**Kick-off: automatic wafer back grinder**

Our customers thin silicon wafers for power devices and sensors. They load old grinders by hand and break too many thin wafers. They want one machine that takes taped wafers from a cassette, grinds the back, cleans and dries them, and returns them to a cassette. We plan 60 machines a year.

**Work**
- Wafers of 100, 125, 150 and 200 mm, one size at a time; exchange parts are allowed.
- From about 725 µm to under 100 µm, at 20 wafers an hour.
- Thickness read in steps of 0.5 µm or finer; variation across a wafer at most 3 µm.
- Two standard 25-slot cassettes, set down by hand 750 to 1000 mm above the floor. Slot pitch is 4.76 mm for 150 mm wafers and 6.35 mm for 200 mm.

**Place**
- Clean room at 20 to 25 °C.
- At most 1.4 m wide, 3.1 m deep and 2.1 m high with the signal lamps taken off.
- Aisles of 1.2 m at both sides and the rear, for open doors too.
- At most 3.5 t dry.

**Connections, as the fabs have them**
- Three-phase 200 V, 60 A.
- Air at 0.5 to 0.8 MPa, deionised water at 0.3 MPa, and cooling water at 20 to 25 °C, 4 L/min; all G1/2, at the rear.
- Drain 50 mm at the rear; exhaust duct from above, to a 101.6 mm stub.

**Safety**
- No door to moving parts may open before they stand still.
- An emergency stop must not let a wafer go.
- The mains switch must lock off from outside.

**Cost**
Works cost should stay under 240,000 euros. Spend it where it makes the wafer flat, and save elsewhere. Processes and suppliers are open.

The designer's answer:

**What 20 wafers an hour and 3 µm ask for**

Twenty an hour leaves 180 s a wafer. I assume 600 µm of rough grinding at 5 µm/s, 120 s, and 30 µm of fine grinding at 0.5 µm/s, 60 s. With loading and cleaning, one chuck under one spindle would overrun. Two spindles and three chucks let loading, rough and fine grinding go on together, so the 120 s step sets the pace.

I take 300 N along the spindle as the rough grinding load. It is an estimate, and stiffness rather than strength will size the iron.

**A wheel rim through the wafer's centre**

A table that passes the wafer under a wide wheel is simple, but the contact grows and shrinks on the way, and so does the force. Instead the wafer turns, and a 200 mm cup wheel feeds straight down with its rim crossing the wafer's centre. The contact stays the same through each turn.

The chucks sit 120 degrees apart at radius 230 on one turntable, and the wheel axes at radius 330. The wafer keeps its chuck for both cuts. A row of fixed chucks would need a transfer between them, and each transfer loses the reference.

**Fitting 1.4 m of width**

The wet pan is 910 mm wide and the handling deck about 1 m. Side by side they need 1.9 m, so they go one behind the other: handling in front, grinding in the middle, electrics at the rear. A stainless partition and a hood keep the spray back.

**Iron where the wafer is made flat**

Bed, columns, slides, spindle holders and turntable are GJL-300 castings, stress relieved and milled. A welded bed would save a pattern but damps less; granite would cost more to fit with ducts and threads. One pattern each serves both columns, slides and holders, so each of those patterns makes 120 castings a year. That serves the cost aim. Casting asks for rounded inside corners, core windows and raised pads, which keep the milled areas small.

The force reaches at most 293 mm from the turntable's axis: 300 N × 0.293 m = 88 N m. One crossed roller bearing, 160 × 295 × 35, takes it.

**Turning without slip rings**

Three chucks need power, encoder signals, vacuum and water. Endless rotation would need slip rings and a many-way joint. The table instead makes two steps on and one swing back, ±120 degrees, and the lines twist in a hollow shaft: 120° / 0.43 m = 279° a metre. The thickest cable bears 320, so the margin is thin, but it saves a costly unit.

**A spindle on air**

Ball bearings would carry 300 N and cost less, but their rolling errors reach the wheel. Here the money goes into air bearings: a 70 mm journal in bronze bushes with a 0.02 mm gap, and a 130 mm thrust disc. Its upper face has π/4 × (130² − 70²) = 9,400 mm², so 300 N needs a pressure difference of only 0.03 MPa. The rim pushes up to 100 mm off the axis, so the two journals, 106 mm apart, also take up to 300 × 100 / 106 = 283 N each.

The built-in motor gives 4.2 kW at 7000 rpm: 4200 / 733 = 5.7 N m, or 57 N at the rim. That pull adds 57 × 262 / 106 = 141 N at the front journal, square to the 283 N; whether the bushes carry both stiffly enough is still to be worked out. Each gets 2 L/min of cooling water; at an assumed loss of 600 W it warms by 4.3 K. A 10 L receiver behind a check valve is meant to float the spindles while they brake after an air failure. Their air use and braking time have yet to be measured, and the receiver enlarged if it empties first.

**Feeding in tenths of a micron**

Each slide runs on two size 30 rails, driven by a 25 × 5 ball screw and a stepper with a brake. The drive is rated at 2800 N; the moving head, estimated at 165 kg, weighs 1.6 kN. A scale of 0.1 µm beside the slide reads its true place, and two contact gauges at each grinding station compare wafer and chuck. Travel is 120 mm between the limit switches, with stop bolts 2 mm beyond each.

**Setting the angle between wheel and chuck**

Three hollow M20 × 1 jack screws set the angle of each chuck and each spindle, and a bolt through each locks it. Under a chuck they stand on a 146 mm circle. One degree of turn lifts 2.78 µm and tilts the chuck by 2.78 / 109.5 = 25.4 µrad, or 5 µm across 200 mm. Shims would be coarser and mean lifting the unit out.

**Holding 150 and 200 mm on one chuck**

Lapped alumina, porous where it sucks, supports the wafer all over. A 134 mm disc ends about 2 mm inside the flat of a 150 mm wafer; a separate ring out to 196 mm adds suction for 200 mm. At 90 kPa the disc alone holds with 0.0141 m² × 90,000 = 1.27 kN.

**Carrying a wafer that bends**

The front chuck is 805 mm from the robot. With a 245 mm hand, each link would have to be at least 280 mm and work in the wet bay. Two swing arms of 350 mm do that part: one brings centred wafers, the other takes ground ones to the spinner. The robot manages with two 140 mm links. It reaches 280 × cos 35° + 245 = 474 mm; the farthest station is at 462.

Arms, spinner and cleaner rise and sink on air slides with locks, and the cassette door moves by hand on balancers. Servo axes there would add cost and no flatness.

**Water, sheet and frame**

Pan and hood are welded 304, and the spinner's bowl is PVC. Plinth and frame are welded S235 tube. Covers are 1.5 mm sheet, lasered and folded: 60 machines a year don't pay for press tools. Most handling pieces are milled or turned aluminium.

Wheels are bolted from below and come out through 330 × 100 hatches in the hood's sides. Motors, rails, screws, gauges, valves, pump, drives and wheels are bought.

**Stopping without dropping a wafer**

The emergency stop opens two contactors, but the vacuum pump and the 24 V supply are fed ahead of them, and the vacuum valves latch. The stop shuts off the cooling water but leaves the deionised water on, for the pump's seal. The main breaker's padlockable handle comes through a rear door.

**Order of assembly**

1. Weld and paint plinth and frame; bolt down the bed with its index drive.
2. Fit pan and drain, then the turntable with its chucks, gauges and hood.
3. Add columns, slides and finished spindle heads.
4. Fit pump, valves and the electrical chassis.
5. Slide in the deck with robot, arms, centring table and spinner; add stands, portal and cleaner.
6. Fit the front, lay cables and hoses, test for leaks, then hang roofs, covers and doors.

**Check against the brief**

- Wafer sizes: met for 150 mm. For 200 mm every seat fits, but carrying a thin wafer is to be tested. Missed so far for 100 and 125 mm, whose chuck frames, pads and spinner tables are still to be designed; 100 mm also needs a narrower hand.
- Under 100 µm, and 3 µm variation: to be tested.
- 20 wafers an hour: to be tested; it rests on my feed rates.
- Reading of 0.5 µm: not shown yet. The 0.1 µm is the feed scale's step; the gauges and their amplifier, which read the thickness, must be proved to resolve 0.5 µm.
- Cassettes: met for 150 and 200 mm; two stands at 875 mm. The hand travels from 876 to 1068 mm between its switches, and the 200 mm slots lie between 900 and 1053.
- Width: met, 1.23 m over the hinges. Depth: met, 2.73 m from the wand's coiled tube to the isolator handle. Height: met, 1.83 m at the exhaust stub.
- Aisles: met; a side door reaches out 1.02 m, a rear door less than 0.6 m.
- Mass: estimated at 3.1 t dry; to be weighed.
- Clean room at 20 to 25 °C: to be tested, for particles and for heat.
- 60 A supply: to be tested. Spindles, pump and controls take 2 × 17 + 6.5 + 2.7 = 43 A, which leaves 17 A for the servo drives.
- Air, water, drain and exhaust connections: all there as asked, but missed so far as a whole. The spinner's mist, the pump's air and the waste water of pump and spinner need three more lines: 50 mm, 25 mm and G1/2. The waste water must join the 50 mm drain, and mist and air the exhaust duct, whose draught for all three has to be worked out. Water that settles where these two lines run low must leave through traps to the drain, or it chokes them.
- Doors: to be tested. The side doors wait for standstill signals from spindles and servo axes, the cassette door for those from robot and spinner; stepper and air axes send none, so by these signals alone a door could unlock while a swing arm still moves. The safety relay therefore also keeps these doors locked for 5 s after each stop. The longest air stroke, 360 mm at 300 mm/s, ends in 1.2 s. A swing arm with its motor, estimated at 0.22 kg m² and turning at 2.1 rad/s, stops in 0.22 × 2.1 / 0.5 = 0.9 s against an assumed friction of 0.5 N m. Before release the stopping times must be measured, and the 5 s lengthened if any comes near it. The rear doors open by key alone, even while the machine runs: either the chassis behind them bars every reach to moving parts, which is to be checked, or they need the side doors' standstill release.
- Wafer held at a stop: to be tested. Pump and valves stay live, and a water-ring pump loses its vacuum without seal water, so the stop leaves the inlet valve for deionised water open and the pump goes on drawing its 90 kPa. A leak still shuts that valve; how long the vacuum lasts then must be measured before release. Mains switch: met.
- Cost: not costed; castings, bought units and hours must be priced against the 240,000 euros. Shared patterns, air slides, twisting lines and the hand-moved door serve it.

The model still lacks the changes named in this list: the parts for 100 and 125 mm, and the joined waste-water, mist and air lines with their traps.

Weak spots that stay open: the robot has only 12 mm of reach to spare, and a thin 200 mm wafer overhangs the arms' 126 mm suction plates by 37 mm all round. The second needs trials with taped wafers, and wider plates for 200 mm if the rim sags.

design.py (build123d, millimetres) builds the pieces and their assembly, and ends with product, the parts list, where each made piece names the folder of its shop programs. Part 1 of 10:

FILE: design.py
"""Automatic wafer back grinder: two air spindles, three vacuum chucks on a turntable, cassette-to-cassette handling."""
import math
from dataclasses import dataclass, replace
from functools import cache

from build123d import *


X, Y, Z = Vector(1, 0, 0), Vector(0, 1, 0), Vector(0, 0, 1)
CUT = Mode.SUBTRACT
BOTH = (-1, 1)


def span(size, middle=0):
    return middle - size / 2, middle + size / 2


def polar(radius, angle):
    return radius * math.cos(math.radians(angle)), radius * math.sin(math.radians(angle))


def circle(diameter, count, z, start=0, centre=(0, 0)):
    """Points on a bolt circle."""
    return [(centre[0] + x, centre[1] + y, z) for x, y in (polar(diameter / 2, start + 360 * k / count) for k in range(count))]


def grid(xs, ys, zs):
    """Every combination of the coordinates; each is a number or several."""
    xs, ys, zs = (v if isinstance(v, (tuple, list)) else [v] for v in (xs, ys, zs))
    return [(x, y, z) for x in xs for y in ys for z in zs]


def facing(origin, z_way, x_way=None):
    """The place at origin whose z axis points along z_way."""
    return Location(Plane(origin, x_way or (Y if abs(z_way.X) > 0.9 else X), z_way))


def set_screw(m, length, shaft, z):
    """It bears from +x on a shaft of this diameter."""
    return Screws(m, length, -3, [(shaft / 2 + length, 0, z)], X, head="Set")


@dataclass(frozen=True)
class Screws:
    """A set of like screws, which gives the holes of both pieces and the places of the screws."""
    m: float
    length: float
    grip: float  # from the head's seat to the start of the thread
    seats: list
    out: Vector = None  # the way the heads look; up if left out
    sink: float = 0  # depth of the counterbore
    head: str = "Cap"
    nut: str = ""  # "Slot", "Clinch" or "Hex" where the thread isn't in the piece
    slot: Vector = None  # the way the profile's slot runs

    def places(self, depth=0):
        return [facing(seat, self.out or Z, self.slot) * Pos(0, 0, -depth) for seat in self.seats]

    def toward(self, way):
        """Those of the set that lie on one side of the origin."""
        return replace(self, seats=[s for s in self.seats if way.dot(Vector(s)) > 1])

    def diagonal(self):
        """Two opposite corners of a set of four, where the load is light."""
        return replace(self, seats=self.seats[::3])

    def at(self, *places):
        """The same set on each of several units that are placed alike."""
        turn = lambda way: way and (Rot(*places[0].orientation) * Pos(way)).position
        return replace(self, seats=[tuple((p * Pos(s)).position) for p in places for s in self.seats], out=turn(self.out or Z), slot=turn(self.slot))


# ---- Standard parts
PITCH = {2: 0.4, 3: 0.5, 4: 0.7, 5: 0.8, 6: 1, 8: 1.25, 10: 1.5, 12: 1.75, 16: 2, 24: 3}
CLEAR = {2: 2.4, 3: 3.4, 4: 4.5, 5: 5.5, 6: 6.6, 8: 9, 10: 11, 12: 13.5, 16: 17.5}
CAP_HEAD = {2: 3.8, 3: 5.5, 4: 7, 5: 8.5, 6: 10, 8: 13, 10: 16, 12: 18, 16: 24}  # ISO 4762
SOCKET = {2: 1.5, 3: 2.5, 4: 3, 5: 4, 6: 5, 8: 6, 10: 8, 12: 10, 16: 14}
COUNTERBORE = {2: 4.4, 3: 6, 4: 8, 5: 10, 6: 11, 8: 15, 10: 18, 12: 20, 16: 26}
BUTTON_HEAD = {3: 5.7, 4: 7.6, 5: 9.5, 6: 10.5}  # ISO 7380
TRUSS_HEAD = {5: 11.8, 6: 14}  # JIS B 1111, with a socket
FLANGE_HEAD = (13, 8.1, 18, 1.2)  # DIN 6921 M8: across flats, height, flange and its thickness
HEX_NUT = {4: (7, 3.2), 8: (13, 4), 10: (16, 5), 24: (36, 12)}  # across flats, height
CLINCH_NUT = {4: (7.9, 5.4), 5: (8.7, 6.4)}  # body, shank
G18, G14, G12 = 9.73, 13.16, 20.96  # pipe threads G1/8, G1/4, G1/2
PIPE_PITCH = {G18: 0.907, G14: 1.337, G12: 1.814}
RUN, TIGHT, SHRUNK = 0.05, 0.012, 0.04  # clearance of a slip or running fit, off the shaft; interference of a bearing's seat and of a shrink fit
BONDED, SEAT_RELIEF = 0.02, 0.5  # play of a seat that takes retaining compound; gap at a shoulder that must not bear
PAD_H, CAST_R, DRAFT, SPOT = 6, 12, 1.5, 3  # castings: machined pads stand proud, inside corners, draft in sand, depth of a spot face
SENSOR_M, SENSOR_L, SENSOR_NUT, SENSOR_GAP, SENSOR_SPOT = 8, 40, (13, 4), 1.5, 18  # barrel sensors M8 x 1


@dataclass(frozen=True)
class ORing:
    """Its groove squeezes it by a fifth."""
    bore: float
    cord: float

    def depth(self):
        return 0.8 * self.cord

    def width(self):
        return round(1.35 * self.cord, 1)

    def in_face(self, place):
        return place * Pos(Z=-self.depth() / 2)

    def entry(self):
        return {"bought": f"ORING {self.bore}x{self.cord}", "material": "rubber FKM", "finish": "black rubber"}


HAND_SEAL, PORT_SEAL, MOUNT_SEAL, BUSH_SEAL, JACKET_SEAL, CAP_SEAL = ORing(3, 1.5), ORing(6, 1.5), ORing(14, 2), ORing(91, 3), ORing(135, 3), ORing(203, 3)
POST_SEAL, LOWER_JACKET_SEAL = ORing(58, 2), ORing(127, 3)
SEAL_LEAD = (0.8, 2.2)  # a lead-in of 20 degrees spares an O-ring


@dataclass(frozen=True)
class Belt:
    """A timing belt with round teeth."""
    pitch: float
    cords: float  # from the pulley's tips to the pitch line
    groove: tuple  # width, depth

    def tips(self, *teeth):
        return [round(n * self.pitch / math.pi - 2 * self.cords, 2) for n in teeth]


HTD_8M, HTD_5M = Belt(8, 0.686, (5.4, 3.5)), Belt(5, 0.572, (3.3, 2.2))

# ---- Bought guides, at their catalogue sizes
@dataclass(frozen=True)
class Guide:
    """A profile rail along x, standing on z = 0, and its runner."""
    name: str
    rail: tuple  # width, height, hole pitch, counterbore depth
    m: float
    high: float  # to the runner's top
    gap: float  # under the runner
    width: float
    length: float
    holes: tuple  # in the runner: along, across, deep
    grams: tuple  # a millimetre of rail, a runner

    def rail_screws(self, length, screw, every=1):
        _, high, pitch, sink = self.rail
        count = int((length - 3 * self.m) // pitch) + 1
        return Screws(self.m, screw, high - sink, [((k - (count - 1) / 2) * pitch, 0, high - sink) for k in range(0, count, every)], sink=sink)

    def block_screws(self, screw, grip, sink=0):
        return Screws(self.m, screw, grip, grid(span(self.holes[0]), span(self.holes[1]), self.high + grip), sink=sink)

    def rail_entry(self, length):
        return bought(f"profile rail and carriage {self.name}, {length} long", "bearing steel", "ground steel", round(self.grams[0] * length))

    def runner_entry(self, length):
        return bought(self.rail_entry(length)["bought"], "bearing steel", "ground steel", self.grams[1], self.block_screws(self.holes[2] - 1, 0))


MINI_9 = Guide("miniature 9", (9, 6.5, 20, 3.5), 3, 10, 2, 20, 29, (10, 15, 3.5), (0.38, 16))
MINI_15 = Guide("miniature 15", (15, 10, 40, 4.5), 3, 16, 4, 32, 42, (20, 25, 4), (1.06, 59))
GUIDE_15 = Guide("15 long", (15, 15, 60, 5.3), 4, 28, 4.3, 34, 79.4, (34, 26, 5), (1.45, 270))
GUIDE_30 = Guide("30", (28, 26, 80, 12), 8, 45, 6, 60, 97.4, (40, 40, 10), (4.47, 880))


# ---- Plugs, terminals and hose fittings
@dataclass(frozen=True)
class Plug:
    by: str
    mouth: tuple  # of its socket: width and height, or diameter
    long: float = 0  # from the mouth to where the line can bend
    pitch: float = 0


@dataclass(frozen=True)
class Socket:
    plug: Plug
    at: tuple  # the middle of its mouth
    out: Vector

    def inside(self):
        return Vector(self.at) - self.out * 2


def terminals(poles, pitch):
    return Plug("ferrule", ((poles - 1) * pitch + min(pitch, 9), min(pitch, 9)), 5, pitch)


JST = {"XH": (2.5, 6, 2.8), "XA": (2.5, 6.4, 3.5), "VH": (3.96, 8.5, 5.5)}  # pitch, height, how far the plug stands out


def jst(series, pins):
    pitch, high, long = JST[series]
    return Plug(f"JST {series} {pins}", (pitch * pins + 2.4, high), long)


def push_in(hose):
    return Plug("fitting", (hose,))


def own_lead(d):
    return Plug("lead", (d,), 0, 1)


def numbered(name, count, plug):
    return {f"{name} {n}": plug for n in range(1, count + 1)}


M5_4, M8_3, M8_4 = Plug("M5 4", (4,), 24), Plug("M8 3", (6,), 30), Plug("M8 4", (6,), 30)
MOTOR_PLUG, ENCODER_PLUG = Plug("pluggable 5.08 4", (21.5, 12), 10), Plug("D-sub 9", (31, 12), 34)  # the motor's is rated 320 V
M12_5, M12_8, M17, M23 = Plug("M12 5", (12,), 40), Plug("M12 8", (12,), 40), Plug("M17 4", (17,), 52), Plug("M23 6", (20,), 64)
RJ45, HDMI, USB, D_SUB, PLUGGABLE = Plug("RJ45", (12, 9), 22), Plug("HDMI", (15, 6), 30), Plug("USB-A", (13, 6), 24), Plug("D-sub 15", (39, 12), 34), Plug("pluggable 3.81 8", (31.5, 11), 10)
MOUTH_OUT, MOUTH_WALL, MOUTH_DEEP = 5, 1.5, 3  # a socket stands out of its unit; its contacts are left out
TOP, UNDER = 1, -1


@dataclass(frozen=True)
class Unit:
    """A unit for a wall or rail; its back is z = 0."""
    size: tuple  # width, height, depth
    places: list  # along the wall, height
    rows: dict  # by face and depth: the plugs, which are evenly spaced

    def sockets(self):
        found = {}
        for (face, depth), plugs in self.rows.items():
            widths = [plug.mouth[0] for plug in plugs.values()]
            gap = (self.size[0] - sum(widths)) / len(widths)
            for k, (name, plug) in enumerate(plugs.items()):
                x = sum(widths[:k]) + k * gap + (widths[k] + gap - self.size[0]) / 2
                found[name] = Socket(plug, (round(x, 1), face * (self.size[1] / 2 + MOUTH_OUT), depth), Y * face)
        return found


# ---- Bought motors and ball screws, at their catalogue sizes
@dataclass(frozen=True)
class Motor:
    """The flange lies on z = 0, the shaft points up, key and sockets face +y."""
    name: str
    length: float
    grams: float
    square: float = 60
    bolts: float = 70
    m: float = 5
    flange: float = 8
    pilot: float = 50
    shaft: tuple = (14, 30)
    key: float = 5  # without one the shaft has a flat toward +x
    hollow: tuple = ()  # bore of the shaft, hose of the vacuum joint at the back
    plug: Plug = M12_8
    socket: float = 0  # from the back to a socket in the side; without it the socket is in the back
    encoder: tuple = ()  # a servo's socket for encoder and brake: plug, half its way across to the other, from the back

    def sockets(self):
        back = -self.length - MOUTH_OUT
        side, (plug, aside, along) = self.square / 2 + MOUTH_OUT, self.encoder or (None, 0, 0)
        cable = ((aside, side, self.socket - self.length), Y) if self.socket else ((0, self.square / 3, back), -Z)
        encoder = {"encoder": Socket(plug, (-aside, side, along - self.length), Y)} if plug else {}
        return {"cable": Socket(self.plug, *cable), **encoder, **{"vacuum": Socket(push_in(hose), (0, 0, back), -Z) for hose in self.hollow[1:]}}

    def screws(self, length=16):
        return Screws(self.m, length, self.flange, circle(self.bolts, 4, -self.flange, 45), -Z)

    def case_entry(self, *tapped):
        return bought(self.name, "aluminium and steel", "black paint", self.grams, *tapped)

    def shaft_entry(self):
        return bought(self.name, "steel C45", "steel", round(self.shaft[0] ** 2 * (self.shaft[1] + self.length / 2) / 160))


CHUCK_SERVO = Motor("servo motor 200 V 400 W with encoder, flange 60, 1.27 N m", 100, 1200, plug=M17, socket=12, encoder=(M12_8, 11, 12))
LIFT_SERVO = Motor("servo motor 200 V 400 W with encoder and brake, flange 60, 1.27 N m", 136, 1450, plug=M17, socket=112, encoder=(M12_8, 0, 88))
SPIN_SERVO = Motor("hollow-shaft AC servo motor 60 flange, 0.2 kW, 3000 rpm, with vacuum joint", 110, 1100, hollow=(5, 6), plug=M17, socket=14, encoder=(M12_8, 0, 38))
INDEX_SERVO = Motor("AC servo gear motor 60 flange, 0.4 kW, planetary 20:1, brake", 234, 2800, shaft=(16, 37), plug=own_lead(6.2), socket=14, encoder=(own_lead(5.4), 0, 38))
GEARED_STEPPER = Motor("geared stepper motor 60 flange, 24 V, planetary 36:1, 8 N m, absolute encoder", 110, 1300)
ARM_STEPPER = replace(GEARED_STEPPER, name="hollow-shaft geared stepper motor 60 flange, 24 V, strain wave 50:1, 8 N m, absolute encoder, with vacuum joint", hollow=(5, 4))
BRUSH_MOTOR = Motor("brushless gear motor 60 flange, 24 V 30 W, 15:1, 1.3 N m", 90, 900)
FLIP_STEPPER = Motor("hollow-shaft geared stepper motor 42 flange, 24 V, strain wave 30:1, 1.5 N m, absolute encoder, with vacuum joint", 75, 500, 42, 44, 3, 0, 22, (8, 24), 0, (3, 3), own_lead(8))
FEED_STEPPER = Motor("five-phase stepper motor 86 flange, 4 N m, with 24 V spring brake", 125, 3300, 86, 98.4, 6, 10, 73, (14, 37), socket=14)
PILOT_H, KEYWAY_DEEP, SHAFT_FLAT = 3, 2.3, 0.5


@dataclass(frozen=True)
class ScrewDrive:
    """A ball screw that rises from its shoulder at z = 0; below it lie the fixed support, the coupling and the motor."""
    d: float
    thread: float
    nut: tuple  # body, length, flange, over the flats, bolt circle, screw
    journal: tuple  # diameter, length
    end: tuple
    support: tuple  # square, flange thickness, pilot, pilot length, bolt circle, screw
    motor: Motor
    housing: float  # square
    foot: Screws
    lead: float = 5

    def seat(self):
        return -2 - self.support[1]

    def joint(self):
        return -self.journal[1] - self.end[1] - 2

    def motor_place(self):
        return Pos(Z=self.joint() - 2 - self.motor.shaft[1])

    def nut_screws(self):
        return Screws(self.nut[5], 20, NUT_FLANGE, circle(self.nut[4], 4, -NUT_FLANGE, 45), -Z)

    def support_screws(self):
        return Screws(self.support[5], 30 if self.d > 20 else 16, self.support[1], circle(self.support[4], 4, -2, 45))

    def keyed(self):
        """An end of the motor shaft's size has its key too."""
        return self.end[0] == self.motor.shaft[0]

    def entry(self, part, grams):
        lock = (self.journal[0], 1, (0, 0, 12 - self.journal[1]), (0, 0, -self.journal[1]))
        screw, support = f"ground ball screw and nut {self.d} x {self.lead}, C3, thread {self.thread}", f"flanged screw support, bore {self.journal[0]}, with lock nut"
        return {"screw": bought(screw, "bearing steel", "bright steel", grams, threads=[thread(True, *lock)]),
                "nut": bought(screw, "bearing steel", "grey steel", grams),
                "support": bought(support, "steel", "blackened steel", grams),
                "sleeve": bought(support, "bearing steel", "steel", grams, threads=[thread(False, *lock)]),
                "coupling": bought(f"bellows coupling 40 x 44 with clamp hubs, 10 N m, bores {self.end[0]}{' keyed' * self.keyed()} and {self.motor.shaft[0]} keyed", "aluminium and steel", "aluminium", grams)}[part]


NUT_FLANGE, COUPLING, CLAMP_SCREW_AT, CLAMP_SLIT_Z, COUPLING_WINDOW = 10, (40, 44), (-14, 16.5), 11, 48
BUFFER_OUT, BUFFER_H, BUFFER_HEAD, LIMIT_LEAD = 25, 7, {8: 16, 10: 22}, 2  # stop bolts of the screw axes: set length, head; the limit switches trip this far ahead of them

# ---- The machine as a whole; y = 0 is its front face
WIDTH, DEPTH, HEIGHT = 1200, 2670, 1800
SIDE = WIDTH / 2
REACH = 3000  # a move that takes any piece clear of the machine
WORK_Z = 885  # face of the chucks, the centring pad and the spinner
DECK_Z = (750, 770)

# ---- Plinth and feet
TUBE, TUBE_WALL, TUBE_R = 100, 6, 10
PLINTH_Z = (70, 170)
PLINTH_X, PLINTH_Y = 530, (80, 2650)
BED_TIE_Y = (1180, 2345)
TIE_Y = (130, *BED_TIE_Y, 2600)
FOOT_Y = TIE_Y[:3]
FEET = grid(span(2 * PLINTH_X), FOOT_Y, 0)
FOOT_M, FOOT_D, FOOT_H, FOOT_STUD, FOOT_BASE_T, ANCHOR_PITCH = 24, 110, 24, 110, 12, 80
PAD_T, FOOT_PLATE, BED_PAD, BED_PAD_X = 20, 70, (140, 70), 390
BED_BOLT_Y = 20  # outward from a pad's middle
BOTTOM_GUARD_W, BOTTOM_GUARD_T, WEEP_HOLE = 1020, 2, 8

# ---- Welded frame of square tube
PROFILE, FRAME_WALL = 60, 5
POST_X, POST_Y = 550, (110, 1130, 2150, 2620)
FRAME_X, FRAME_TOP, FRAME_CLEAR = POST_X + PROFILE / 2, 1780, 2 * POST_X - PROFILE
BAY = POST_Y[1] - POST_Y[0]
BAY_Y = [y + BAY / 2 for y in POST_Y[:2]]
POST_TOP, WAIST_UNDER = FRAME_TOP - PROFILE, DECK_Z[0] - PROFILE
TOP_BEAM_Z, WAIST_Z, LOW_BEAM_Z = FRAME_TOP - PROFILE / 2, DECK_Z[0] - PROFILE / 2, 360

# ---- Portal between handling and grinding: aluminium profile with two slots of 8 a side
SLOT_OFF, SLOT_MOUTH, SLOT_LIP, SLOT_ROOM, SLOT_DEEP, SLOT_NUT_T = 15, 8, 2, 14, 9, 4
CLEANER_BEAM_Z, UPPER_BEAM_Z = 1120, 1500
GUSSET, GUSSET_W, GUSSET_T, GUSSET_HOLE = 58, 28, 6, 38
GUSSET_FLUTE, GUSSET_FLUTES, GUSSET_RIM = (6, 1), range(18, 58, 10), 4  # between the ribs of its cheeks: width and depth, where each starts on the legs
GUSSET_ON_POST = Screws(6, 14, GUSSET_T, [(GUSSET_T, 0, GUSSET_HOLE)], X, nut="Slot", slot=Z)
GUSSET_ON_BEAM = Screws(6, 14, GUSSET_T, [(GUSSET_HOLE, 0, GUSSET_T)], Z, nut="Slot", slot=X)
GUSSET_ON_TUBE = replace(GUSSET_ON_BEAM, nut="")
PORTAL_CORNERS = [facing((s * (POST_X + SLOT_OFF), POST_Y[1] + PROFILE / 2, z), up, Y) for s in BOTH for z, up in ((DECK_Z[0], Z), (POST_TOP, -Z))]

# ---- Front
SKIN = 1.5  # sheet of all covers
BEND = 2 * SKIN  # outside radius of a fold
CORNER_GAP, RELIEF = 0.3, 0.5  # between the flanges of a corner; beyond the zone of a bend
COVER_DEEP, COVER_LIP, COVER_EDGE = SIDE - FRAME_X, 15, 10  # edge: from a cover's rim to its screws
SKIRT_Z, BELT_Z, SEAM = 70, 790, 2
LIP_SCREW = SEAM / 2 + COVER_EDGE  # from the middle of a post
OPENING = 405  # half the width between the pillars
FRONT_DEEP, RETURN_DEEP, BROW_R = POST_Y[0] - 1, 125, 8
POST_FRONT = POST_Y[0] - PROFILE / 2
SILL_Z, SILL_BACK = 872, (43, 891)
HEADER_Z, HEADER_UNDER = 1687, (45, 1658)
CONSOLE_Y, LINTEL_Y, LINTEL_Z = 90, 62, (1266, 1322)
TAB = 34  # end tabs of sill, header and console
SILL_TAB_Z, HEADER_TAB_Z, CONSOLE_TAB_Z = (800, 862), (1700, 1780), (1340, 1640)
TAB_HOLES = [[(y, z) for z in (zs[0] + 14, zs[1] - 14)] for y, zs in ((20, SILL_TAB_Z), (20, HEADER_TAB_Z), (CONSOLE_Y + 20, CONSOLE_TAB_Z))]
PILLAR_SCREW_Z = (850, 1280, 1690)
PILLAR_HOLE = (-581, 816)
PANE_AT, PANE, PANE_T, PANE_OPENING = (-195, 1490), (350, 294), 5, (286, 192)
PANE_SCREWS = Screws(6, 8, 0, grid(span(326), span(236), PANE_T), head="Truss")
STANDOFF_D = 8.7  # the screws tighten on standoffs, and the pane has room to grow
PANE_SLOT, PANE_EYE, PANE_EYES = 10, 4.5, grid(span(46), PANE[1] / 2 - 15, 0)
SCREEN_AT, SCREEN, BEZEL, BEZEL_LIFT, BEZEL_T = (202, 1482), (305, 230), (394, 317), 5, 30
BEZEL_SLOPE, BEZEL_LIP, SCREEN_R = 12, 13, 4
MONITOR, MONITOR_T = (332, 256), 46
BEZEL_SCREWS = Screws(4, 12, SKIN, grid(span(370), span(290, BEZEL_LIFT), -SKIN), -Z)
MONITOR_SCREWS = Screws(4, 12, SKIN + 2, grid(span(352), span(180), -SKIN - 2), -Z)
CONTROL_X, STOP_Z, LAMP_Z, KEY_Z = 502, 1471, 1388, 1347
GUARD_D, GUARD_H, GUARD_T, LEGEND_T = 78, 26, 2, 1
WAND_X, WAND_Z, WAND_OUT, WAND_D = 533, 833, 18, 16
HOLDER_W, HOLDER_H, HOLDER_T, HOLDER_LUG, HOLDER_LUGS = 30, 74, 5, 12, (0, 48)
HOLDER_SCREWS = Screws(4, 12, HOLDER_T + SKIN, grid(0, -HOLDER_T, (28, 67)), -Y, head="Button", nut="Hex")
ELBOW_Z, ELBOW_OUT, ELBOW_REACH, HOSE_D = 887, 14, 21, 6
COIL_AT, COIL_BEND, COIL_R = (499, -24, 648), 31, 16
CAP_X, CAP_Z, CAP = POST_X - SLOT_OFF, 720, 18
FRONT_COVER_SCREWS = Screws(5, 10, SKIN, grid(span(2 * CAP_X), POST_FRONT - SKIN, CAP_Z), -Y, head="Button")
FRONT_FOOT_SCREWS = FRONT_COVER_SCREWS.at(Pos(Z=-500))  # reached through the service opening
SERVICE_AT, SERVICE = (30, 400), (730, 580)

# ---- Cassette door: it slides down behind the sill
DOOR_Y, DOOR_Z, DOOR_DROP = (45, 50), (750, 1295), 380
GRIP = (12, 15)
TRACK, TRACK_WALL, TRACK_Z = (9, 9), 1.5, (SILL_BACK[1] + 2, DOOR_Z[1])  # a channel on each pillar guides the pane's edge: depth, width
CARRIER_W, CARRIER_Y, CARRIER_Z = 700, (50, 56), (745, 865)
CARRIER_EAR, EAR_Z = 40, 765
BALANCER_Y, BALANCER_D, BALANCER_Z = 68, 16, (800, 1230)
DOOR_RAIL_X, DOOR_BLOCK_Z, DOOR_RAIL_L = 300, 802, 420
GUIDE_BAR_W, GUIDE_BAR_T, GUIDE_BAR_Z = 70, 8, (LOW_BEAM_Z - 20, 868)
DOOR_PANE_SCREWS = Screws(4, 12, 5, grid((-320, 0, 320), DOOR_Y[0], EAR_Z), -Y, head="Button")
DOOR_SWITCH_Z, SASH_LOCK, SASH_NOSE = 848, (62, 36, 28), 22  # a guard lock behind the right guide bar, with its nose through it
SASH_BOLT, SASH_STROKE, SASH_COLLAR_Y = (12, 10), 10, (90, 96)
DOOR_SWITCH_SCREWS = Screws(4, 16, GUIDE_BAR_T, grid(span(50), POST_FRONT - GUIDE_BAR_T, DOOR_SWITCH_Z), -Y)
BALANCER_SCREWS = Screws(5, 12, 3, grid(0, POST_FRONT - 3, (BALANCER_Z[1] + 12, BALANCER_Z[1] + 34)), -Y)
EAR_SCREW = Screws(5, 12, 6, [(0, CARRIER_Y[0], EAR_Z)], -Y)

# ---- Swing arms and turntable in plan
ARM_PIVOT, ARM_R = (60, 1050), 350
CHUCK_R, CHUCK_ANGLES = 230, (-90, 30, 150)  # loading, rough and fine station
TABLE_Y = ARM_PIVOT[1] + round(math.sqrt(ARM_R ** 2 - ARM_PIVOT[0] ** 2)) + CHUCK_R
WHEEL_D = 200
GRINDING_FORCE = 300  # newtons along the spindle in rough grinding; an estimate
WHEEL_AT = [polar(CHUCK_R + WHEEL_D / 2, a) for a in CHUCK_ANGLES[1:]]  # each rim crosses its chuck's centre

# ---- Bed, about the turntable's axis
BED_W, BED_Y, BED_Z = 1000, (-430, 705), (PLINTH_Z[1] + PAD_T, 700)
BED_WALL, BED_TOP, BED_FLOOR, BED_EAR, BED_EAR_OUT = 28, 45, (376, 404), 42, 55
BED_RIB_X, BED_RIB_Y = 140, (214, 424)  # under the columns' inner walls; across, below and above the floor
WELL_D, PEDESTAL_D, PEDESTAL_BORE, BED_LIP = 690, 320, 236, 6  # lips locate the bearing and the columns
SIDE_WINDOWS = [(0, 320), (480, 240)]  # middle and width, under the floor
WINDOW_Z, UPPER_WINDOW_Z = (235, 362), (440, 620)
BED_BOLTS = Screws(16, 60, BED_EAR, grid(span(2 * BED_PAD_X), (BED_TIE_Y[0] - BED_BOLT_Y - TABLE_Y, BED_TIE_Y[1] + BED_BOLT_Y - TABLE_Y), BED_Z[0] + BED_EAR), sink=SPOT)

# ---- Turntable and its drive
TABLE_D, TABLE_Z, TABLE_SKIRT, TABLE_HUB = 740, (775, 830), (712, 745), 220
INDEX_SWING = (-120, 120)  # two steps on and one swing back; the chucks' lines hang untwisted in the middle
TABLE_BEARING = (160, 295, 35)
BEARING_TOP = BED_Z[1] + TABLE_BEARING[2]
BEARING_BOLTS = Screws(10, 40, 24, circle(270, 12, 24, 15), sink=11)
TABLE_BOLTS = Screws(10, 80, 62, circle(184, 12, TABLE_BEARING[2] + 62, 15), sink=33)
TABLE_SPIGOT_Z, TABLE_WEB, TABLE_DUCT, WEIR, WEIR_H = BEARING_TOP - 10, 28, 30, (230, 210), 8
INDEX_SHAFT, INDEX_BORE, INDEX_BOLT_D, INDEX_SHAFT_Z = 110, 70, 92, (345, TABLE_SPIGOT_Z + 8)
INDEX_SHAFT_BOLTS = Screws(8, 70, 55, circle(INDEX_BOLT_D, 3, INDEX_SHAFT_Z[1] + 55, CHUCK_ANGLES[1]), sink=TABLE_Z[1] - INDEX_SHAFT_Z[1] - 55)
INDEX_TEETH, INDEX_CENTRES, INDEX_ANGLE, INDEX_BELT_Z, INDEX_PAD_Z = (90, 30), 474, -40, (329, 349), BED_FLOOR[0] - PAD_H
INDEX_PULLEYS, INDEX_PULLEY_Z = HTD_8M.tips(*INDEX_TEETH), span(28, sum(INDEX_BELT_Z) / 2)
INDEX_PULLEY_BOLTS = Screws(8, 30, 20, circle(INDEX_BOLT_D, 3, INDEX_PULLEY_Z[0], CHUCK_ANGLES[1]), -Z)
INDEX_MOTOR_AT = facing((*polar(INDEX_CENTRES, INDEX_ANGLE), INDEX_PAD_Z), -Z)
INDEX_PLATE, MOTOR_PLATE_T = 145, 10
INDEX_DUCT_AT, INDEX_DUCT = (255, -362), 44  # cored through the bed's floor, for the motor's cable
INDEX_PLATE_BOLTS = Screws(8, 30, MOTOR_PLATE_T, grid(span(120), span(120), MOTOR_PLATE_T))
INDEX_DOG = Screws(8, 16, 0, [(-100, 0, INDEX_PULLEY_Z[1])])  # its head marks the turntable's home
INDEX_SENSOR_AT = facing((INDEX_DOG.seats[0][0] - CAP_HEAD[8] / 2 - SENSOR_GAP, 0, INDEX_PULLEY_Z[1] + 6), X)
SENSOR_BLOCK_X, SENSOR_BLOCK_W, SENSOR_BLOCK_H = (-140, -126), 44, 20
SENSOR_BLOCK_SCREWS = Screws(4, 20, 12, grid(sum(SENSOR_BLOCK_X) / 2, span(28), INDEX_PAD_Z - 12), -Z, SENSOR_BLOCK_H - 12)
DIVIDER_T, DIVIDER_H, CENTRE_CAP_D = 14, 60, 208  # they stand 5 above the plane of the spray
DIVIDER_SCREWS = Screws(6, 60, 50, grid((140, 330), 0, 50), sink=DIVIDER_H - 50)
CAP_RECESS, CAP_SEAL_Z = 10, -5  # the cap plugs a recess that holds all the hub's bolts
CENTRE_CAP_SCREWS = Screws(6, 70, 50 + CAP_RECESS, circle(120, 3, 50), sink=DIVIDER_H - 50, head="Sealing")

# ---- Chuck unit: z = 0 is the turntable's top
CHUCK_TOP = WORK_Z - TABLE_Z[1]
CHUCK_D, CHUCK_FLANGE_D, CHUCK_FRAME_Z, CHUCK_BASE_Z, CHUCK_NOSE = 210, 246, (33, 43), 13, 100
POROUS_D, POROUS_RING, POROUS_T = 134, (196, 152), 8  # the disc ends 2 inside the flat of a 150 wafer; smaller wafers take frames and pads of their own
OUTER_ZONE_R, SIDE_BORE_R, ZONE_BORES = 87, 11, (6, 4)
ZONE_PORTS = [Pos(x, 0, CHUCK_BASE_Z) for x in (0, SIDE_BORE_R)]
CHUCK_BOLTS = Screws(6, 20, 10, circle(226, 4, CHUCK_FRAME_Z[1], 45))
CHUCK_BASE_BOLTS = Screws(6, 20, 11, circle(80, 4, CHUCK_BASE_Z + 11, 45), sink=9)
CHUCK_BEARING, CHUCK_BEARING_Z, CHUCK_SEAL = (50, 80, 16), (-186, -26), (58, 80, 8)
SLEEVE_D, SLEEVE_FLANGE, SLEEVE_END = 110, 176, CHUCK_BEARING_Z[0]
CHUCK_SHAFT_END, CHUCK_PULLEY_BORE, CHUCK_FLAT, LOCK_NUT = -238, 40, 19, (70, 14)
CHUCK_TEETH, CHUCK_CENTRES, CHUCK_BELT_Z = (72, 18), 130, (-220, -205)
CHUCK_PULLEYS = HTD_5M.tips(*CHUCK_TEETH)
CHUCK_MOTOR_AT = facing((0, CHUCK_CENTRES, SLEEVE_END), -Z, -Y)
CHUCK_PLATE_SCREWS = Screws(6, 20, MOTOR_PLATE_T, circle(96, 3, SLEEVE_END - MOTOR_PLATE_T, 90), -Z)
CHUCK_PULLEY_SCREW = set_screw(6, 10, 2 * CHUCK_FLAT, -229)
JOINT_D, JOINT_Z, JOINT_THREAD, JOINT_ROTOR, JOINT_NOSE = 56, (-310, -246), (30, 12), 36, (10, 26)
JOINT_PORT_Z = (JOINT_Z[0] + 24, JOINT_Z[0] + 46)
STAY_Y, STAY_T, STAY_W = -68, 2, 36
STAY_SCREWS = Screws(4, 8, STAY_T, grid(span(20), STAY_Y - 14, SLEEVE_END - MOTOR_PLATE_T - STAY_T), -Z)
JOINT_SCREWS = Screws(5, 12, STAY_T, [(0, -20, JOINT_Z[0] - STAY_T)], -Z)  # the joint hangs on its rotor; the stay only keeps it from turning
SLEEVE_FLANGE_Z = (-89, -67)
TILT_M, TILT_L, TILT_GAP, TILT_TAPPED, TILT_FOOT, TILT_NECK = 20, 24, 12, 14, 22, (5, 8)  # a hollow jack screw sets the gap; the bolt through it bears on the flange, and preloads the thread and the pad
TILT_KEY, TILT_BORE, TILT_KEY_HOLE = 10, 10.3, 12  # with the bolt out, a key turns it through the flange
CHUCK_TILT = Screws(8, 50, TABLE_Z[0] - TABLE_Z[1] - SLEEVE_FLANGE_Z[0], circle(146, 3, SLEEVE_FLANGE_Z[0]), -Z, head="Flange")
WAFER, WAFER_FLAT = (150, 0.675), 57.5

# ---- Pan, hood and gauges
WET_T, PAN_W, PAN_Y, PAN_TOP, UPSTAND_TOP = 2, 910, (-400, 405), 868, 765
PAN_PADS, SPLASH_TOP = [*grid(span(820), -360, 0), *grid(span(400), 370, 0)], WORK_Z + 15  # it rests on these; its front catches what the loading chuck throws off
HOOD_TOP, HOOD_LAP, HOOD_FRONT_Z = 1005, 28, 895
HOOD_X, HOOD_BACK = PAN_W / 2 - WET_T, PAN_Y[1] - WET_T - 1
HOOD_TIP_Y = -HOOD_X * math.tan(math.radians(30))
APRON_R, APRON_Z = TABLE_D / 2 + 2, BED_Z[1] + 20  # beside the turntable the hood's front goes down into the pan
WIPER_WALL, WIPER_CLIP = 1.5, 10  # a lip on its edge shuts on the dividers
GUARD_TUBE, COLLAR_BORE, COLLAR_H = (222, 214), 228, 21
HATCH_AT, HATCH, HATCH_LID, HATCH_GRIP = (205, 935), (330, 100), (380, 130), 20  # the wheels are changed and the pan is hosed out through the hood's sides
LID_SEAL_T = 2
HATCH_SCREWS = Screws(5, 10, 2 * WET_T + LID_SEAL_T, grid(span((HATCH[0] + HATCH_LID[0]) / 2), 0, WET_T), head="Button", nut="Clinch")
EXHAUST_D, EXHAUST_Y, EXHAUST_TOP = 101.6, 325, HEIGHT + 30
DRAIN_D, DRAIN_AT, DRAIN_Z, DRAIN_OUT, ELBOW_LEG, ELBOW_SEAT = 50, (380, 345), 275, 15, 55, 35
DRAIN_ELBOW_AT, ELBOW_WALL, CLIP_BAND = Pos(*DRAIN_AT, DRAIN_Z), 5, (40, 52)  # a worm-drive clip shuts each socket of an elbow
PIPE_HOLE = DRAIN_D + 2
PIPE_BRACKET, PIPE_BRACKET_T = (108, (-15, 31)), 3  # welded on a pipe, and screwed to the bed's rear wall
PIPE_SCREWS = Screws(6, 14, PIPE_BRACKET_T, grid(span(84), 0, PIPE_BRACKET_T))
GAUGE_AT, GAUGE_Z, PROBE_PITCH = (412, 29), 893, 33
PROBE_TRACK = 42  # radius on the wafer: inside the flat of a 100 wafer
PROBE_CRANK = polar(CHUCK_R, CHUCK_ANGLES[1])[1] - PROBE_TRACK - GAUGE_AT[1] - PROBE_PITCH / 2  # the finger reaches round the wheel's guard
GAUGE_POST, GAUGE_FOOT, SADDLE_T, GAUGE_HEAD = 36, (70, 12), 10, ((-67, 18), 28, 40)
PROBE_PIVOT, PROBE_LIFT, PROBE_SWING, PROBE_ZERO = (-57, 0, 22), 9.5, (-4.5, 2.5), -3.5  # a probe takes its zero from a new chuck with 2.7 of its swing left
STYLUS_M, STYLUS_L = 4, 32  # it is screwed down by what truing takes off the chuck, and locked by a nut
GAUGE_POST_SCREWS = Screws(6, 25, GAUGE_FOOT[1] + WET_T, circle(48, 3, BED_Z[1] + WET_T + GAUGE_FOOT[1] - GAUGE_Z), head="Sealing")  # they also clamp the pan to the bed
SADDLE_SCREWS = Screws(5, 12, 4, grid(span(22), 0, 4), sink=SADDLE_T - 4)
GAUGE_HEAD_SCREWS = Screws(4, 45, 37, grid((-35, 8), 0, SADDLE_T + 37), sink=3)
GAUGE_PLACES = [Pos(s * GAUGE_AT[0], GAUGE_AT[1], GAUGE_Z) * Rot(Z=90 - 90 * s) for s in (1, -1)]

# ---- Feed axis, about the spindle's axis
FEED, OVERTRAVEL = (-108, 16), 8  # 120 between the limit switches; below the chuck's face lie 5 of wheel wear, 1 of truing, and 2 to the stop, which keeps the wheel's ring off the chuck
WHEEL_Z = WORK_Z - FEED[0] - OVERTRAVEL
COLUMN_W, COLUMN_Y, COLUMN_TOP, COLUMN_WALL = 310, (270, 530), 1490, 24
COLUMN_FOOT, COLUMN_FOOT_Y, COLUMN_FOOT_T, TROUGH = 410, (245, 538), 40, (110, 40)
COLUMN_BOLTS = Screws(16, 60, 35, grid(span(364), (290, 395, 500), BED_Z[1] + 35), sink=COLUMN_FOOT_T + SPOT - 35)
FEED_RAIL_X, FEED_RAIL_L, FEED_RUNNER_Z = 115, 440, (WHEEL_Z + 215, WHEEL_Z + 405)
FEED_RAIL_Z = (sum(FEED_RUNNER_Z) + sum(FEED)) / 2
RAIL_PAD_X, RAIL_LIP = (90, 150), 4  # the rails bear against lips
SLIDE_W, SLIDE_Y, SLIDE_Z = 360, (195, COLUMN_Y[0] - GUIDE_30.high), (WHEEL_Z + 140, WHEEL_Z + 480)
SLIDE_RELIEF, SLIDE_CLAMPS = 160, (8, grid(span(110), SLIDE_Y[0], (SLIDE_Z[0] + 50, SLIDE_Z[1] - 50)))  # the holder bears on a rim round it; holes for the fixture
FEED_SCREW_Y, FEED_NUT_Z = 265, WHEEL_Z + 330
NUT_BOSS_W, NUT_BOSS_Y, NUT_BOSS_Z = 96, FEED_SCREW_Y + 35, (FEED_NUT_Z - 45, FEED_NUT_Z)
NUT_BRACKET_BOLTS = Screws(10, 40, 14, grid(span(60), SLIDE_Y[1] - 14, sum(NUT_BOSS_Z) / 2), -Y, 11)
FEED_LIMITS = [facing((0, NUT_BOSS_Y + SENSOR_GAP, z + travel - s * LIMIT_LEAD), -Y) for s, z, travel in zip(BOTH, NUT_BOSS_Z, FEED)]  # they sense the nut's bracket
FEED_STOPS = [Screws(10, 12, 0, [(37, FEED_SCREW_Y + 22, z)], Z * s, head="Stop") for s, z in zip(BOTH, NUT_BOSS_Z)]  # beside the nut; they meet lugs in the column's trough
STOP_LUG_X, STOP_LUG_H = 20, 30
LIMIT_SEAT = COLUMN_Y[0] + TROUGH[1] + 2 - NUT_BOSS_Y - SENSOR_GAP
FEED_DRIVE = ScrewDrive(25, 320, (40, 51, 62, 48, 51, 6), (20, 68), (14, 22), (68, 22, 57, 30, 70, 6), FEED_STEPPER, 90, Screws(10, 40, 25, grid(span(60), (65, 110), -49), -Z))
FEED_SCREW_AT = facing((0, FEED_SCREW_Y, COLUMN_TOP + FEED_DRIVE.seat()), -Z, -X)
SCALE_X, SCALE_Y, SCALE_L, SCALE_T, READER_Z = 160, (275, 303), 258, 18, WHEEL_Z + 335
SCALE_Z = READER_Z + sum(FEED) / 2
SCALE_SCREWS = Screws(4, 20, 13, grid(SCALE_X + 13, sum(SCALE_Y) / 2, span(235, SCALE_Z)), X, SCALE_T - 13)
READER_BRACKET_T = 6
READER_SCREWS = Screws(4, 12, READER_BRACKET_T, grid(SLIDE_W / 2 + READER_BRACKET_T, SCALE_Y[0] - 9, span(40, READER_Z)), X)
READER_BRACKET_SCREWS = Screws(4, 12, READER_BRACKET_T, grid(SLIDE_W / 2 + READER_BRACKET_T, sum(SLIDE_Y) / 2, span(40, READER_Z)), X)

# ---- Holder and air spindle: z = 0 is the wheel's face.
HOLDER_D, HOLDER_BORE, HOLDER_FLOOR, HOLDER_RIM, HOLDER_BACK = 284, 244, (160, 188), (380, 460), 25
HOLDER_BOLTS = Screws(10, 40, HOLDER_BACK, grid(span(324), SLIDE_Y[0] - HOLDER_BACK, (180, 310, 440)), -Y, SPOT)
HOLDER_NOTCH = (70, 235)  # for the spindle's hoses: width, floor
SPINDLE_D, SPINDLE_Z, SPINDLE_FLANGE, SPINDLE_FLANGE_Z = 170, (118, 440), 234, (200, 222)
SPINDLE_TILT = replace(CHUCK_TILT, seats=circle(202, 3, HOLDER_FLOOR[1] + CHUCK_TILT.grip, 90), out=Z)
AIR_GAP, JET_D = 0.02, 1
JOURNAL_D, THRUST_D, THRUST_Z, THRUST_JETS_D = 70, 130, (80, 100), 108
BUSH_D, FRONT_BUSH_TOP, REAR_BUSH_Z, PLENUM_Z, PLENUM_W = 96, 195, (225, 300), (156, 262), 50
BUSH_PLAY = 0.02  # both bushes slide in, so that their bores keep the size to which they are finished
GALLERY_Y, HOUSING_GALLERY_Y, GALLERY_D, AIR_DUCT, BUSH_SEAL_Z = -75, -62, 6, 3, 188
NOSE_Z, SHAFT_Z, WATER_BORE = (52, 66), (45, 482), 10
STACK_BOLTS = Screws(8, 70, SPINDLE_Z[0] - NOSE_Z[0] - 9, circle(150, 6, NOSE_Z[0] + 9), -Z, 9)
JACKET_D, JACKET_Z, STATOR, ROTOR, MOTOR_Z = 140, (300, 440), (120, 72), (71, 50), (315, 415)
JACKET_FLANGE_Z, JACKET_SEAL_Z, COOLING_PORT_Z, COOLING_TURNS, COOLING_GROOVE = 432, (309, 422), (328, 403), 4, (20, 4)
JACKET_NOSE, JACKET_STEP_Z = JACKET_D - 2 * COOLING_GROOVE[1], COOLING_PORT_Z[0] - COOLING_GROOVE[0] / 2  # the lower ring has a smaller seat, and passes the ports untouched
SPINDLE_CAP_T, SPINDLE_CAP_PILOT, PORT_DEEP = 20, (134, 3), 11
SPINDLE_CAP_SCREWS = Screws(6, 30, SPINDLE_Z[1] + 13 - JACKET_FLANGE_Z, circle(155, 3, SPINDLE_Z[1] + 13, 90), sink=7)
SPINDLE_PORTS = [facing((0, 1.5 - SPINDLE_D / 2, z), -Y) for z in (PLENUM_Z[1], *COOLING_PORT_Z)]  # G1/4: air in, cooling water in and out
SPINDLE_SOCKET_AT, SPINDLE_SOCKET_M = Pos(0, -52, SPINDLE_Z[1] + SPINDLE_CAP_T), 20
SHAFT_TAIL, SHAFT_FLATS, CAP_BORE, CAP_WEIR = 30, (27, (468, 478)), 34, (42, 6)  # the air that leaves the rear journal blows out between shaft and weir
THRUST_VENT_D, THRUST_VENT_Z = 5, THRUST_Z[1] + 5  # between the front journal and the upper thrust face
SPINDLE_TOP = SPINDLE_Z[1] + SPINDLE_CAP_T
UNION_PILOT, WATER_JOINT_THREAD, SLINGER, UNION_HEX = (17.5, 12), (16, 14), (46, 3), (27, 10)  # the spindle turns anticlockwise from above, which tightens the thread
UNION_THREAD_Z, UNION_SEAL_Z = SHAFT_Z[1] - UNION_PILOT[1], SHAFT_Z[1] - 4.5
WATER_JOINT_Z, WATER_JOINT = SHAFT_Z[1] + SLINGER[1] + UNION_HEX[1] + 1, (48, 65)
UNION_STAY_X, UNION_STAY_T, UNION_STAY_W = 50, 1, 20  # the joint rides on its rotor; the stay only keeps it from turning
UNION_STAY_SCREW = Screws(5, 12, UNION_STAY_T, [(UNION_STAY_X + 14, 0, SPINDLE_TOP + UNION_STAY_T)])
WATER_JOINT_SCREW = replace(UNION_STAY_SCREW, seats=[(15, 0, WATER_JOINT_Z + WATER_JOINT[1] + UNION_STAY_T)])
RING_D, RING_BORE, RING_Z, MOUNT_TOP = 208, 160, (OVERTRAVEL + 0.5, 29), 51
MOUNT_SEAT, MOUNT_SPIGOT = JOURNAL_D - 2 * AIR_GAP - TIGHT, RING_BORE - 0.01  # ground; the bolts draw the mount onto the shaft's nose without play
SEGMENTS, SEGMENT_W, SEGMENT_H, SEGMENT_GAP = 24, 3, RING_Z[0] + 2, 5
WATER_RING_D, MOUNT_DUCT_Z = 168, 39
MOUNT_BOLTS = Screws(8, 30, 11, circle(48, 4, SHAFT_Z[0] - 11), -Z, 9)
WHEEL_BOLTS = Screws(6, 20, 10, circle(184, 4, RING_Z[1] - 10), -Z, 14)  # from below, inside the segments: the guard stays on at a wheel change
MOUNT_PLUG = Screws(5, 5, -1, [(RING_D / 2 - 1, 0, MOUNT_DUCT_Z)], X, head="Set")
GALLERY_PLUG = Screws(8, 6, -1, [(0, 0.5 - SPINDLE_D / 2, PLENUM_Z[0])], -Y, head="Set")
WHEEL_GUARD_Z, WHEEL_GUARD_FLANGE = 24, (262, 8)
WHEEL_GUARD_SCREWS = Screws(5, 12, 3, circle(244, 3, HOLDER_FLOOR[0] - 3, 30), -Z, 5)

# ---- Deck and cassette stands
DECK_W, DECK_Y = FRAME_CLEAR - 2, (POST_FRONT + 2, POST_Y[1] + PROFILE / 2)
DECK_SCREWS = Screws(6, 20, 13, grid(span(800), POST_Y[:2], DECK_Z[0] + 13), sink=7)
ROBOT_Y = 590
STATION_ANGLE = -30  # of a swing arm over the centring table or the spinner
STATION = tuple(p + v for p, v in zip(ARM_PIVOT, polar(ARM_R, STATION_ANGLE)))
STAND_TURN, STAND_R, STAND, STAND_Z, STAND_FRONT = 30, 417, (260, 274), (865, 875), 100
LEG_D, LEG_BORE, STAND_LEGS = 20, 10, [*grid(span(210), 110, 0), (0, -95, 0)]
LOCATOR, LOCATOR_LEAD, LOCATOR_PLAY, CASSETTE_Y = (112, 14, 6), 2, 0.3, 36  # the rear one takes both feet of the cassette
CASSETTE_BAR, BAR_PIN = 12, (6, 10, 8)  # a pin ahead of the cassette's bar stops it toward the robot: thread, head, shank length
BAR_PIN_AT = (0, CASSETTE_Y + (CASSETTE_BAR + BAR_PIN[1]) / 2 + LOCATOR_PLAY, STAND_Z[1])
LOCATOR_SCREWS = Screws(3, 8, 2.5, grid(span(56), 0, 2.5), sink=3.5)
CASSETTE_SENSOR_AT, DECK_DUCT = Pos(0, CASSETTE_Y, STAND_Z[1] - 1), 20  # it sees the cassette's bar
CASSETTE_H, CASSETTE_W, CASSETTE_ENDS = 143, 164, (-83, 84)  # wafer slots 150
CASSETTE_SEATS = {100: (114, -56), 125: (139, -69), 150: (CASSETTE_W, CASSETTE_ENDS[0]), 200: (230, -110)}  # width and back; the stands have holes for each
CASSETTE_SLOTS, SLOT_PITCH, FIRST_SLOT, SLOT_ROOT, SLOT_TIP = 25, 4.76, 14.53, 152, 138

# ---- Air slides that lift the arms, the spinner and the cleaner: the motor's flange is z = 0.
LIFT, LIFT_Z, LIFT_TABLE_Z, LIFT_OFFSET = 40, 670, -25, 80
AIR_SLIDE, SLIDE_TABLE, SLIDE_END = (50, 30), (80, 12), 16  # body: width, depth; table: length, depth
AIR_SLIDE_BACK = -LIFT_OFFSET - SLIDE_TABLE[1] - AIR_SLIDE[1]
BRACKET_T, BRACKET_W, HANGER = 10, 70, (60, 20)
SLIDE_TABLE_SCREWS = Screws(5, 16, BRACKET_T, grid(span(34), BRACKET_T - LIFT_OFFSET, span(30)), Y).diagonal()
HANGER_SCREWS = Screws(6, 30, 13, grid(span(36), AIR_SLIDE_BACK - HANGER[1] / 2, DECK_Z[0] + 13 - LIFT_Z), sink=7)

# ---- Swing arms, about their pivots
ARM_POST_D, ARM_Z, ARM_W = 25, (951, 963), 42
ARM_GUIDE, ARM_GUIDE_FLANGE, ARM_GUIDE_TOP, ARM_BUSH = 50, (80, 10), 875, (28, 25)
ARM_WIPER, SUCTION_BORE = (ARM_POST_D, 33, 5), 4.2
ARM_PORT = facing((0, 0, LIFT_Z + ARM_STEPPER.shaft[1]), -Z)  # the vacuum rises through motor and post
ARM_BUSH_Z = (DECK_Z[0], ARM_GUIDE_TOP - ARM_WIPER[2] - ARM_BUSH[1])
ARM_SENSOR_AT = facing((0, ARM_POST_D / 2 + 1, 822), -Y)  # it sees a flat on the post when the arm is raised and clear of the turntable
ARM_SENSOR_SEAT = ARM_GUIDE / 2 - 2 - ARM_SENSOR_AT.position.Y
ARM_GUIDE_SCREWS = Screws(5, 20, ARM_GUIDE_FLANGE[1], circle(66, 3, DECK_Z[1] + ARM_GUIDE_FLANGE[1], 90))
STEM_Z = LIFT_Z + BRACKET_T + 2
STEM_SCREW = set_screw(5, 5, GEARED_STEPPER.shaft[0], STEM_Z + 9)
ARM_SCREWS = Screws(4, 16, 7, circle(17.5, 3, ARM_Z[0] + 7), sink=5)
PAD_D, PAD_Z, PAD_POROUS = 148, (WORK_Z - 1 + LIFT, 938), (126, 5)  # the slide goes 1 further than the pad can, and the pad yields
PAD_FLOAT, PAD_SPRING, SHOULDER_D, ELBOW_NOSE_Z = 4, (0.8, 12, 12, 18), 5, 24  # spring: wire, outside, fitted and free length
PAD_TOP = ARM_Z[0] - PAD_FLOAT
PAD_SCREWS = Screws(4, 23, ARM_Z[1] - PAD_TOP, circle(28, 3, ARM_Z[1]), head="Shoulder")  # the pad hangs on them

ARM_SWING = (STATION_ANGLE, round(math.degrees(math.acos(-ARM_PIVOT[0] / ARM_R))))

# ---- Spinner
BOWL_D, BOWL_WALL, BOWL_TOP, BOWL_RING = 280, 20, 870, (215, 5)  # the wall takes the screws, so that none pierces the floor
SPIN_TABLE_D, SPIN_SKIRT, SPIN_SKIRT_Z = 134, (70, 62), 825  # lowered, the skirt is 3 over the bowl's floor
NOZZLE_TURN, NOZZLE_TILT, NOZZLE_THROW, NOZZLE_PITCH, NOZZLE_THREAD = Rot(Z=115), 20, 176, 22, 20  # the jets fall over the ring onto the middle of the lowered wafer
NOZZLE_POST_X, NOZZLE_POST_W = BOWL_D / 2 + 3, 44
NOZZLE_POST_SCREWS = Screws(5, 30, DECK_Z[1] - DECK_Z[0], grid(NOZZLE_POST_X + 13, span(26), DECK_Z[0]), -Z)
QUILL_D, QUILL_TOP, QUILL_FLANGE_Z, SPIN_BEARING = 38, 850, LIFT_Z + BRACKET_T + 6, (20, 32, 7)
QUILL_SCREWS = Screws(4, 12, 6, circle(60, 3, QUILL_FLANGE_Z, 90))
SPIN_NOSE, SPIN_NOSE_Z, SPIN_HUB, SPIN_FLAT = 16, (852, 872), 34, 7
SPIN_TABLE_SCREW = set_screw(5, 8, 2 * SPIN_FLAT, 861)
SPIN_PORTS = [facing((0, 0, LIFT_Z + SPIN_SERVO.shaft[1]), -Z), Pos(Z=SPIN_NOSE_Z[1])]
BOWL_FLOOR = 12
BOWL_SCREWS = replace(NOZZLE_POST_SCREWS, seats=circle(BOWL_D - BOWL_WALL, 3, DECK_Z[0], 90))
BOWL_DRAIN = (0, 95)
SPLASH_CONE_D, SPLASH_CONE_Z = 236, (838, 856)  # under the ring: it turns down what the lowered wafer throws off
MIST_AT, MIST_TOP = (92, 0), DECK_Z[1] + BOWL_FLOOR + 15  # a standpipe to the fab's exhaust draws 1.2 m3 a minute down through the ring, at 0.55 m/s
MIST_ELBOW_AT = Pos(MIST_AT[0] - STATION[0], MIST_AT[1] + STATION[1] - TABLE_Y, DRAIN_Z)  # about the turntable's axis
PIPE_BRACKETS = [facing((elbow.position.X, BED_Y[1], DRAIN_Z), Y, -X) for elbow in (DRAIN_ELBOW_AT, MIST_ELBOW_AT)]

# ---- Centring table
CENTRING_PLATE, CENTRING_CORNER, CENTRING_LEGS = 270, 45, grid(span(240), span(150), 0)
CENTRING_PAD_D, PIN_D, PIN_Z, PIN_R = 52, 6, (839, WORK_Z + 8), (110, 53)
PIN_ANGLES = range(8, 360, 60)  # the robot's hand passes between two pins
CAM_D, CAM_Z, CAM_TURN, CAM_HUB_D, CAM_PILOT = 244, (838, 846), 90, 32, 8
CAM_RISE = (PIN_R[1] - PIN_R[0]) / CAM_TURN
PIN_RAIL_L, PIN_RAIL_Y, SHOE_T = 95, 17, 6
CENTRING_PAD_SCREWS = Screws(3, 16, 10, circle(32, 2, STAND_Z[0]), -Z)
CAM_SCREWS = Screws(4, 12, 3, circle(20, 3, CAM_Z[0] + 3), sink=5)
CAM_HUB_SCREW = set_screw(5, 8, GEARED_STEPPER.shaft[0], DECK_Z[1] + 5)

# ---- Chuck cleaner, parked at the left behind the lower beam
CLEANER_X, CLEANER_DROP, CLEANER_Z, CLEANER_TABLE_Z = -360, 125, 1065, -125
TRAVERSE_Y, TRAVERSE, TRAVERSE_CAR, TRAVERSE_END = POST_Y[1] + PROFILE / 2, (30, 56), (100, 15), 30
CLEANER_PLATE_Y = (TRAVERSE_Y + TRAVERSE[0] + TRAVERSE_CAR[1], TRAVERSE_Y + TRAVERSE[0] + TRAVERSE_CAR[1] + 20)
CLEANER_AT = facing((CLEANER_X, CLEANER_PLATE_Y[1] - AIR_SLIDE_BACK, CLEANER_Z), -Z, -X)
TRAVERSE_X = (CLEANER_X - TRAVERSE_CAR[0] / 2, TRAVERSE_CAR[0] / 2)
TRAVERSE_SCREWS = Screws(5, 20, 13, grid((TRAVERSE_X[0] - 15, TRAVERSE_X[1] + 15), TRAVERSE_Y + 13, span(2 * SLOT_OFF, CLEANER_BEAM_Z)), Y, 30, nut="Slot", slot=X).diagonal()
CLEANER_PLATE_SCREWS = Screws(5, 20, 13, grid(span(76, CLEANER_X), CLEANER_PLATE_Y[0] + 13, span(40, CLEANER_BEAM_Z)), Y, 7)
SCRUB_D, SCRUB_Z, STONE_BORE, BRUSH_D = 100, (42, 52), 76, 70
SCRUB_WEAR, SCRUB_FLOAT = 5, 7  # stroke that is left when a new stone meets the chuck; the head can yield further, so only its spring and weight press it on
SCRUB_FACE = CLEANER_Z - CLEANER_DROP - WORK_Z + SCRUB_WEAR
SCRUB_SCREW = set_screw(5, 8, BRUSH_MOTOR.shaft[0], 19)
SCRUB_FLANGE, SCRUB_SPRING = 76, (0.9, 12, 16, 22)  # 16 N on the stone in all: 0.35 N m at a friction of 0.5
SCRUB_GUIDES = replace(PAD_SCREWS, seats=circle(60, 3, SCRUB_Z[0] - PAD_SCREWS.grip, 60), out=-Z)  # the head hangs on them, and they drive it

# ---- Robot
ROBOT_LIFT, ROBOT_TURN, ROBOT_REACH = (-49, 147), (-150, 150), (-17, 52)  # turned over, the hand is 1 below the spinner's face at the limit switch
MAST_W, MAST_Y, MAST_BOTTOM, MAST_TROUGH = 180, (110, 190), 320, (90, 52)
MAST_SCREWS = Screws(8, 30, 11, grid(span(134), (125, 172), DECK_Z[0] + 11), sink=9)
